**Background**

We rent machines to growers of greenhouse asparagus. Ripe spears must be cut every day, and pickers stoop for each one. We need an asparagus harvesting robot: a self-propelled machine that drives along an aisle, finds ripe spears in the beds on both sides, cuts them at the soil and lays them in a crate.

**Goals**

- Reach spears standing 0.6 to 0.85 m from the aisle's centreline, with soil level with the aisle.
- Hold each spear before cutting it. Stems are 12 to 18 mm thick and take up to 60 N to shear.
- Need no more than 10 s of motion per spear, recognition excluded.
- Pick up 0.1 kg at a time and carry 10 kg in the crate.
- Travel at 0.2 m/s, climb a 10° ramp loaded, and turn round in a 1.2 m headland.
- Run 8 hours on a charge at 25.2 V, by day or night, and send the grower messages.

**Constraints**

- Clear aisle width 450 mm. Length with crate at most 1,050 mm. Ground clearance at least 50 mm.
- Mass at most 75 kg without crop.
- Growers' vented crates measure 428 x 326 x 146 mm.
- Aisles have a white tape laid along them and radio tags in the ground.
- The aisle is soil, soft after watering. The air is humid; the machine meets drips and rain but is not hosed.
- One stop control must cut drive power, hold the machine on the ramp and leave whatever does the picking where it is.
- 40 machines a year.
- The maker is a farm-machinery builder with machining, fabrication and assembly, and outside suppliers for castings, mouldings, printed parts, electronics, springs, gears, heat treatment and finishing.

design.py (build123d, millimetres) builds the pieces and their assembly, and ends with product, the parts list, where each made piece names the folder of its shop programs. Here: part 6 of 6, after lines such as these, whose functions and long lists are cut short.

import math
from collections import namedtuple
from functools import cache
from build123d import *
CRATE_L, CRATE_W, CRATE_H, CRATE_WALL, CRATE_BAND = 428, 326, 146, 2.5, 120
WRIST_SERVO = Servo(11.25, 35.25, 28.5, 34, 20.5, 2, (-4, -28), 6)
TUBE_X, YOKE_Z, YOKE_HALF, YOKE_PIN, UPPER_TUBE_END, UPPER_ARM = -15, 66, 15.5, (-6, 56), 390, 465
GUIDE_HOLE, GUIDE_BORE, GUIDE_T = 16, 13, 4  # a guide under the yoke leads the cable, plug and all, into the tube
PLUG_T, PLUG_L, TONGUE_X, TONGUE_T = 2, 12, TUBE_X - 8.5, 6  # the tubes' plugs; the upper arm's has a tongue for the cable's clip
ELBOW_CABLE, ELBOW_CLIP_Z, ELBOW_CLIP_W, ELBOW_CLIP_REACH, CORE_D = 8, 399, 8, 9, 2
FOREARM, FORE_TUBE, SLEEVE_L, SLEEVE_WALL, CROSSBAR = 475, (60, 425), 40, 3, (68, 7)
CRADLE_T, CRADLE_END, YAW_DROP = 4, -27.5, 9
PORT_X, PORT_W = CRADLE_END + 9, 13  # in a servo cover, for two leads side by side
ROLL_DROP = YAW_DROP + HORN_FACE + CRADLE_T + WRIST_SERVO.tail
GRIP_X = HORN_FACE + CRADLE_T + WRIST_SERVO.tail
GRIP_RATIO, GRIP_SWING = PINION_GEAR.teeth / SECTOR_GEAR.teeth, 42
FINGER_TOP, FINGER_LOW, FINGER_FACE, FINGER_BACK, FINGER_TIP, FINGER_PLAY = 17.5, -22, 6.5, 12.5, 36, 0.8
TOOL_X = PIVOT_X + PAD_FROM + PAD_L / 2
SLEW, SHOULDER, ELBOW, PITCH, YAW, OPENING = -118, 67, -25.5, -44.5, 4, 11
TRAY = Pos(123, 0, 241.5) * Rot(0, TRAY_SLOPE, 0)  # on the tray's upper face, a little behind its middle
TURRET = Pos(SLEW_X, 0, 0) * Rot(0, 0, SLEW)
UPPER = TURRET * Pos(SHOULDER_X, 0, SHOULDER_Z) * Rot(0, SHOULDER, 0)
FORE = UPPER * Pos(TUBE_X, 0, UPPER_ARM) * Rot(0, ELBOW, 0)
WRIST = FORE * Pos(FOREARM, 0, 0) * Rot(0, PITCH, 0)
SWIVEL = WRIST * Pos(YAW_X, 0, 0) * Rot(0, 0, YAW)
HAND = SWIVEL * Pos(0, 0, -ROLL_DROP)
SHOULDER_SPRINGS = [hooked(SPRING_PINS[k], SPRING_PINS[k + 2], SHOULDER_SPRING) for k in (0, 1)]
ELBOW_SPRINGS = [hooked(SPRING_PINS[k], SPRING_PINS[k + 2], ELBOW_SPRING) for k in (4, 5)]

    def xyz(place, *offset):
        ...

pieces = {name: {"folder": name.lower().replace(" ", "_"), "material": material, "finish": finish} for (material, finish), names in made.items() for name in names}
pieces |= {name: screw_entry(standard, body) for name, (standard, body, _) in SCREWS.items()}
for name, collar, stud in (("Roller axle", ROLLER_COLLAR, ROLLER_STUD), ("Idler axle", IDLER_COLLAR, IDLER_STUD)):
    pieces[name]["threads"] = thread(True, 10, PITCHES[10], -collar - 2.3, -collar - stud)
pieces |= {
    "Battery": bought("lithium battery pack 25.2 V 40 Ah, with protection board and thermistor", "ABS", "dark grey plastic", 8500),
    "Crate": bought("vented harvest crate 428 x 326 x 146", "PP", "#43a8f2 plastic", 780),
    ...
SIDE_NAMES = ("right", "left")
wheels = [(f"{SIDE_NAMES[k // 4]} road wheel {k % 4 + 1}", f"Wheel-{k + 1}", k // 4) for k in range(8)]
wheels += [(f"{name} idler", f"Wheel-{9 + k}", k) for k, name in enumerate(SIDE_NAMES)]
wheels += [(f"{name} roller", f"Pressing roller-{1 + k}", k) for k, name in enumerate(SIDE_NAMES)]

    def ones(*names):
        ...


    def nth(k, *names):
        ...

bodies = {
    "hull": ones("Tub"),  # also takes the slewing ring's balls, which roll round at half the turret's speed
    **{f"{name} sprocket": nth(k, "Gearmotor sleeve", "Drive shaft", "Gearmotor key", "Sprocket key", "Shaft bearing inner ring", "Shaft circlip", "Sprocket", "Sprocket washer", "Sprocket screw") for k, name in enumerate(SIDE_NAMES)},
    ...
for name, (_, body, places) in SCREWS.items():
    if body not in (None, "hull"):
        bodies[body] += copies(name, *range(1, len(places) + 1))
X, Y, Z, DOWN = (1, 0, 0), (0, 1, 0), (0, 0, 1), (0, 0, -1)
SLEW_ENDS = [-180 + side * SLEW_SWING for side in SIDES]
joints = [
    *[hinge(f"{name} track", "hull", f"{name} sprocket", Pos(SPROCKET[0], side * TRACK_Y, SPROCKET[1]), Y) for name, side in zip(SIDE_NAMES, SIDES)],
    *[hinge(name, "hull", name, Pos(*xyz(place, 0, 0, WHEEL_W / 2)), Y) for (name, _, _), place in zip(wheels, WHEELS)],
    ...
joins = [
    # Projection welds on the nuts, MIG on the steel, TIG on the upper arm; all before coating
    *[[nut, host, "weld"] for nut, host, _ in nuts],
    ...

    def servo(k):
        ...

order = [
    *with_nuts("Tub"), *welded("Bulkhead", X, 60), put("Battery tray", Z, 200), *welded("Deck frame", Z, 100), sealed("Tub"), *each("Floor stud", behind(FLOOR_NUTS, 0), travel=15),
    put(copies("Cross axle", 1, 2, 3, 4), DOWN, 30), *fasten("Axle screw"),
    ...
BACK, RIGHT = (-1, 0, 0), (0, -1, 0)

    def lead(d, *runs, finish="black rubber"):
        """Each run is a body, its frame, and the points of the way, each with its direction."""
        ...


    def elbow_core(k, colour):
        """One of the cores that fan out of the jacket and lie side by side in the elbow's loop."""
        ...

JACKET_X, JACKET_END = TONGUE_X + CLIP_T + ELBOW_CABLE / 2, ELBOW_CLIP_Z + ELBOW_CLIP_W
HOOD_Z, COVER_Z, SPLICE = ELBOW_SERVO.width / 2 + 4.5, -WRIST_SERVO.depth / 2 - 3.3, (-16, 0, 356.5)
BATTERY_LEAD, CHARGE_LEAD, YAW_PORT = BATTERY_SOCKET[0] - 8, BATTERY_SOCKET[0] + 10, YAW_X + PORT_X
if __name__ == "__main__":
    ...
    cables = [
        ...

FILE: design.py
        lead(ELBOW_CABLE, ("turret", TURRET, (SPLICE, (-6, 0, 5)), ((-25.5, 0, 376.5), Z), ((0.5, 0, 402.5), X)),
             ("upper arm", UPPER, ((TUBE_X, 0, YOKE_Z - GUIDE_T), Z), ((TUBE_X, 0, 200), Z), ((JACKET_X, 0, UPPER_TUBE_END - PLUG_L), Z), ((JACKET_X, 0, JACKET_END), Z))),
        *[elbow_core(k - 2.5, colour) for k, colour in enumerate(("black", "#c0281e", "#e8c41c", "#2848b8", "#c0281e", "black"))],
        lead(5, ("forearm", FORE, ((13, -3, HOOD_Z), X), ((36, -2, HOOD_Z + 2), X), ((54, 0, 8), (0.6, 0, -1)), ((72, 0, 0), X), ((120, 0, 2), X), ((FORE_TUBE[1] - 14, 0, 3), X), ((FORE_TUBE[1] + 6, 0, -16), (0.2, 0, -1)),
                 ((FORE_TUBE[1] + 22, 0, -28), X), ((FORE_TUBE[1] + 35, 4, -WRIST_SERVO.width / 2), Z))),
        lead(5, ("forearm", FORE, ((FOREARM - 20, 12, -WRIST_SERVO.width / 2), (0, 0.6, -1)), ((FOREARM - 10, 38, -26), (0.7, 1, 0))),
             ("wrist", WRIST, ((25, 52, -4), (1, 0, 0.5)), ((YAW_PORT - 3, 30, -YAW_DROP - COVER_Z), RIGHT), ((YAW_PORT - 3, 10, -YAW_DROP - COVER_Z), RIGHT))),
        lead(5, ("wrist", WRIST, ((YAW_PORT + 3, 12, -YAW_DROP - COVER_Z), Y), ((YAW_PORT + 3, 24, -YAW_DROP - COVER_Z), Y), ((YAW_PORT + 3, 54, -18), DOWN)),
             ("swivel", SWIVEL, ((COVER_Z, 22, -ROLL_DROP - PORT_X), RIGHT), ((COVER_Z, 10, -ROLL_DROP - PORT_X), RIGHT))),
        lead(4, ("swivel", SWIVEL, ((COVER_Z, -10, -ROLL_DROP - PORT_X), RIGHT), ((COVER_Z, -19, -ROLL_DROP - PORT_X), RIGHT), ((-10, -40, -ROLL_DROP - 4), (1, 0, -2))),
             ("hand", HAND, ((22, -39, -15), (1, 0, 0.5)), ((GRIP_X - 16, -WRIST_SERVO.width / 2, -8), Y))),  # sags by enough to follow the hand through its whole roll
    ]

    def drive(joint, case, output, rated, peak, speed, **more):
        return {"joint": joint, "by": ones(case, output), "rated": rated, "peak": peak, "speed": speed, **more}

    product = {
        "name": "Tracked asparagus harvester",
        "yearly": 40,
        "pieces": pieces,
        "bodies": bodies,
        "joins": joins,
        "joints": joints,
        "couples": [
            *[{"follows": name, "drive": f"{SIDE_NAMES[k]} track", "between": [copy, f"Sprocket-{k + 1}"], "belt": f"Track-{k + 1}"} for name, copy, k in wheels],
            {"follows": "slew pulley", "drive": "slew", "between": ["Small pulley-1", "Big pulley-1"], "belt": "Slew belt-1"},
            {"follows": "left finger", "drive": "grip", "ratio": GRIP_RATIO, "between": ["Sector-1", "Pinion-1"]},
            {"follows": "right finger", "drive": "left finger", "ratio": -1, "between": ["Jaw gear-1", "Jaw gear-2"]},
        ],
        "stops": [{"joint": "slew", "at": end - SLEW, "between": ["Stop dowel-1", "Doubler-1"]} for end in SLEW_ENDS],
        "springs": [{"copy": f"{name}-{k + 1}", "from": [a, xyz(place, 0, 0, 0)], "to": [b, xyz(place, 0, 0, length)]}
                    for name, a, b, fitted in (("Shoulder spring", "turret", "upper arm", SHOULDER_SPRINGS), ("Elbow spring", "upper arm", "forearm", ELBOW_SPRINGS)) for k, (place, length) in enumerate(fitted)],
        "drives": [
            *[drive(f"{name} track", *nth(k, "Gearmotor", "Gearmotor sleeve"), 24, 48, 300, brake=True) for k, name in enumerate(SIDE_NAMES)],
            drive("slew", "Big servo", "Big servo output", 6.1, 12, 139),  # through the 5:4 belt, for whose sake this servo is held to 3 A
            drive("shoulder", "Big servo-2", "Big servo output-2", 5.1, 15, 60),
            drive("elbow", "Elbow servo", "Elbow servo output", 2.5, 7.6, 90),
            *[drive(joint, *servo(k), 0.8, 4.1, 180) for k, joint in enumerate(("wrist pitch", "wrist yaw", "hand roll"))],
            drive("grip", "Wrist servo-4", "Grip servo output", 0.8, 1.2, 180),  # held to 0.7 A, so that a stone between the blades breaks no tooth
        ],
        "tools": [{"on": "Knuckle-1", "at": xyz(HAND, TOOL_X, 0, FINGER_LOW), "payload_kg": 0.1}],
        "cables": cables,
        "order": order,
        "carries": [{"on": ["Tray-1"], "newtons": 100}],  # 10 kg of spears

        "show": [
            {"move": {"grip": -OPENING / GRIP_RATIO}, "seconds": 0.7},  # grip and cut
            {"move": {"shoulder": -52, "elbow": 50, "wrist pitch": 2}, "seconds": 1.3},
            {"move": {"slew": -60, "shoulder": -76, "elbow": 63, "wrist pitch": 86, "wrist yaw": -16, "hand roll": 30}, "seconds": 1.6},  # over the crate
            {"move": {"grip": (30 - OPENING) / GRIP_RATIO}, "seconds": 1.3},
            {"move": {"right track": 180, "left track": 180}, "seconds": 1, "steady": True},  # on to the next spear
            {"move": {"slew": 0, "shoulder": -45, "elbow": 42, "wrist pitch": 3, "wrist yaw": 0, "hand roll": 0}, "seconds": 1.4},
            {"move": {"shoulder": 0, "elbow": 0, "wrist pitch": 0, "grip": 0}, "seconds": 1},
        ],
        "spec": {
            "grams": 70000, "size": [910, None, None], "volts": 25.2, "run_hours": 8,
            "loads": [{"on": "Crate-1", "newtons": 100, "way": DOWN, "at": xyz(TRAY, 0, 0, 3 + CRATE_WALL)}],
            "work": [{"drive": "grip", "by": "motor", "out": "left finger", "travel": 40, "newtons": 3000, "rated": 800}],  # a cut takes 60 N on each blade, 25 from its pivot
        },
    }
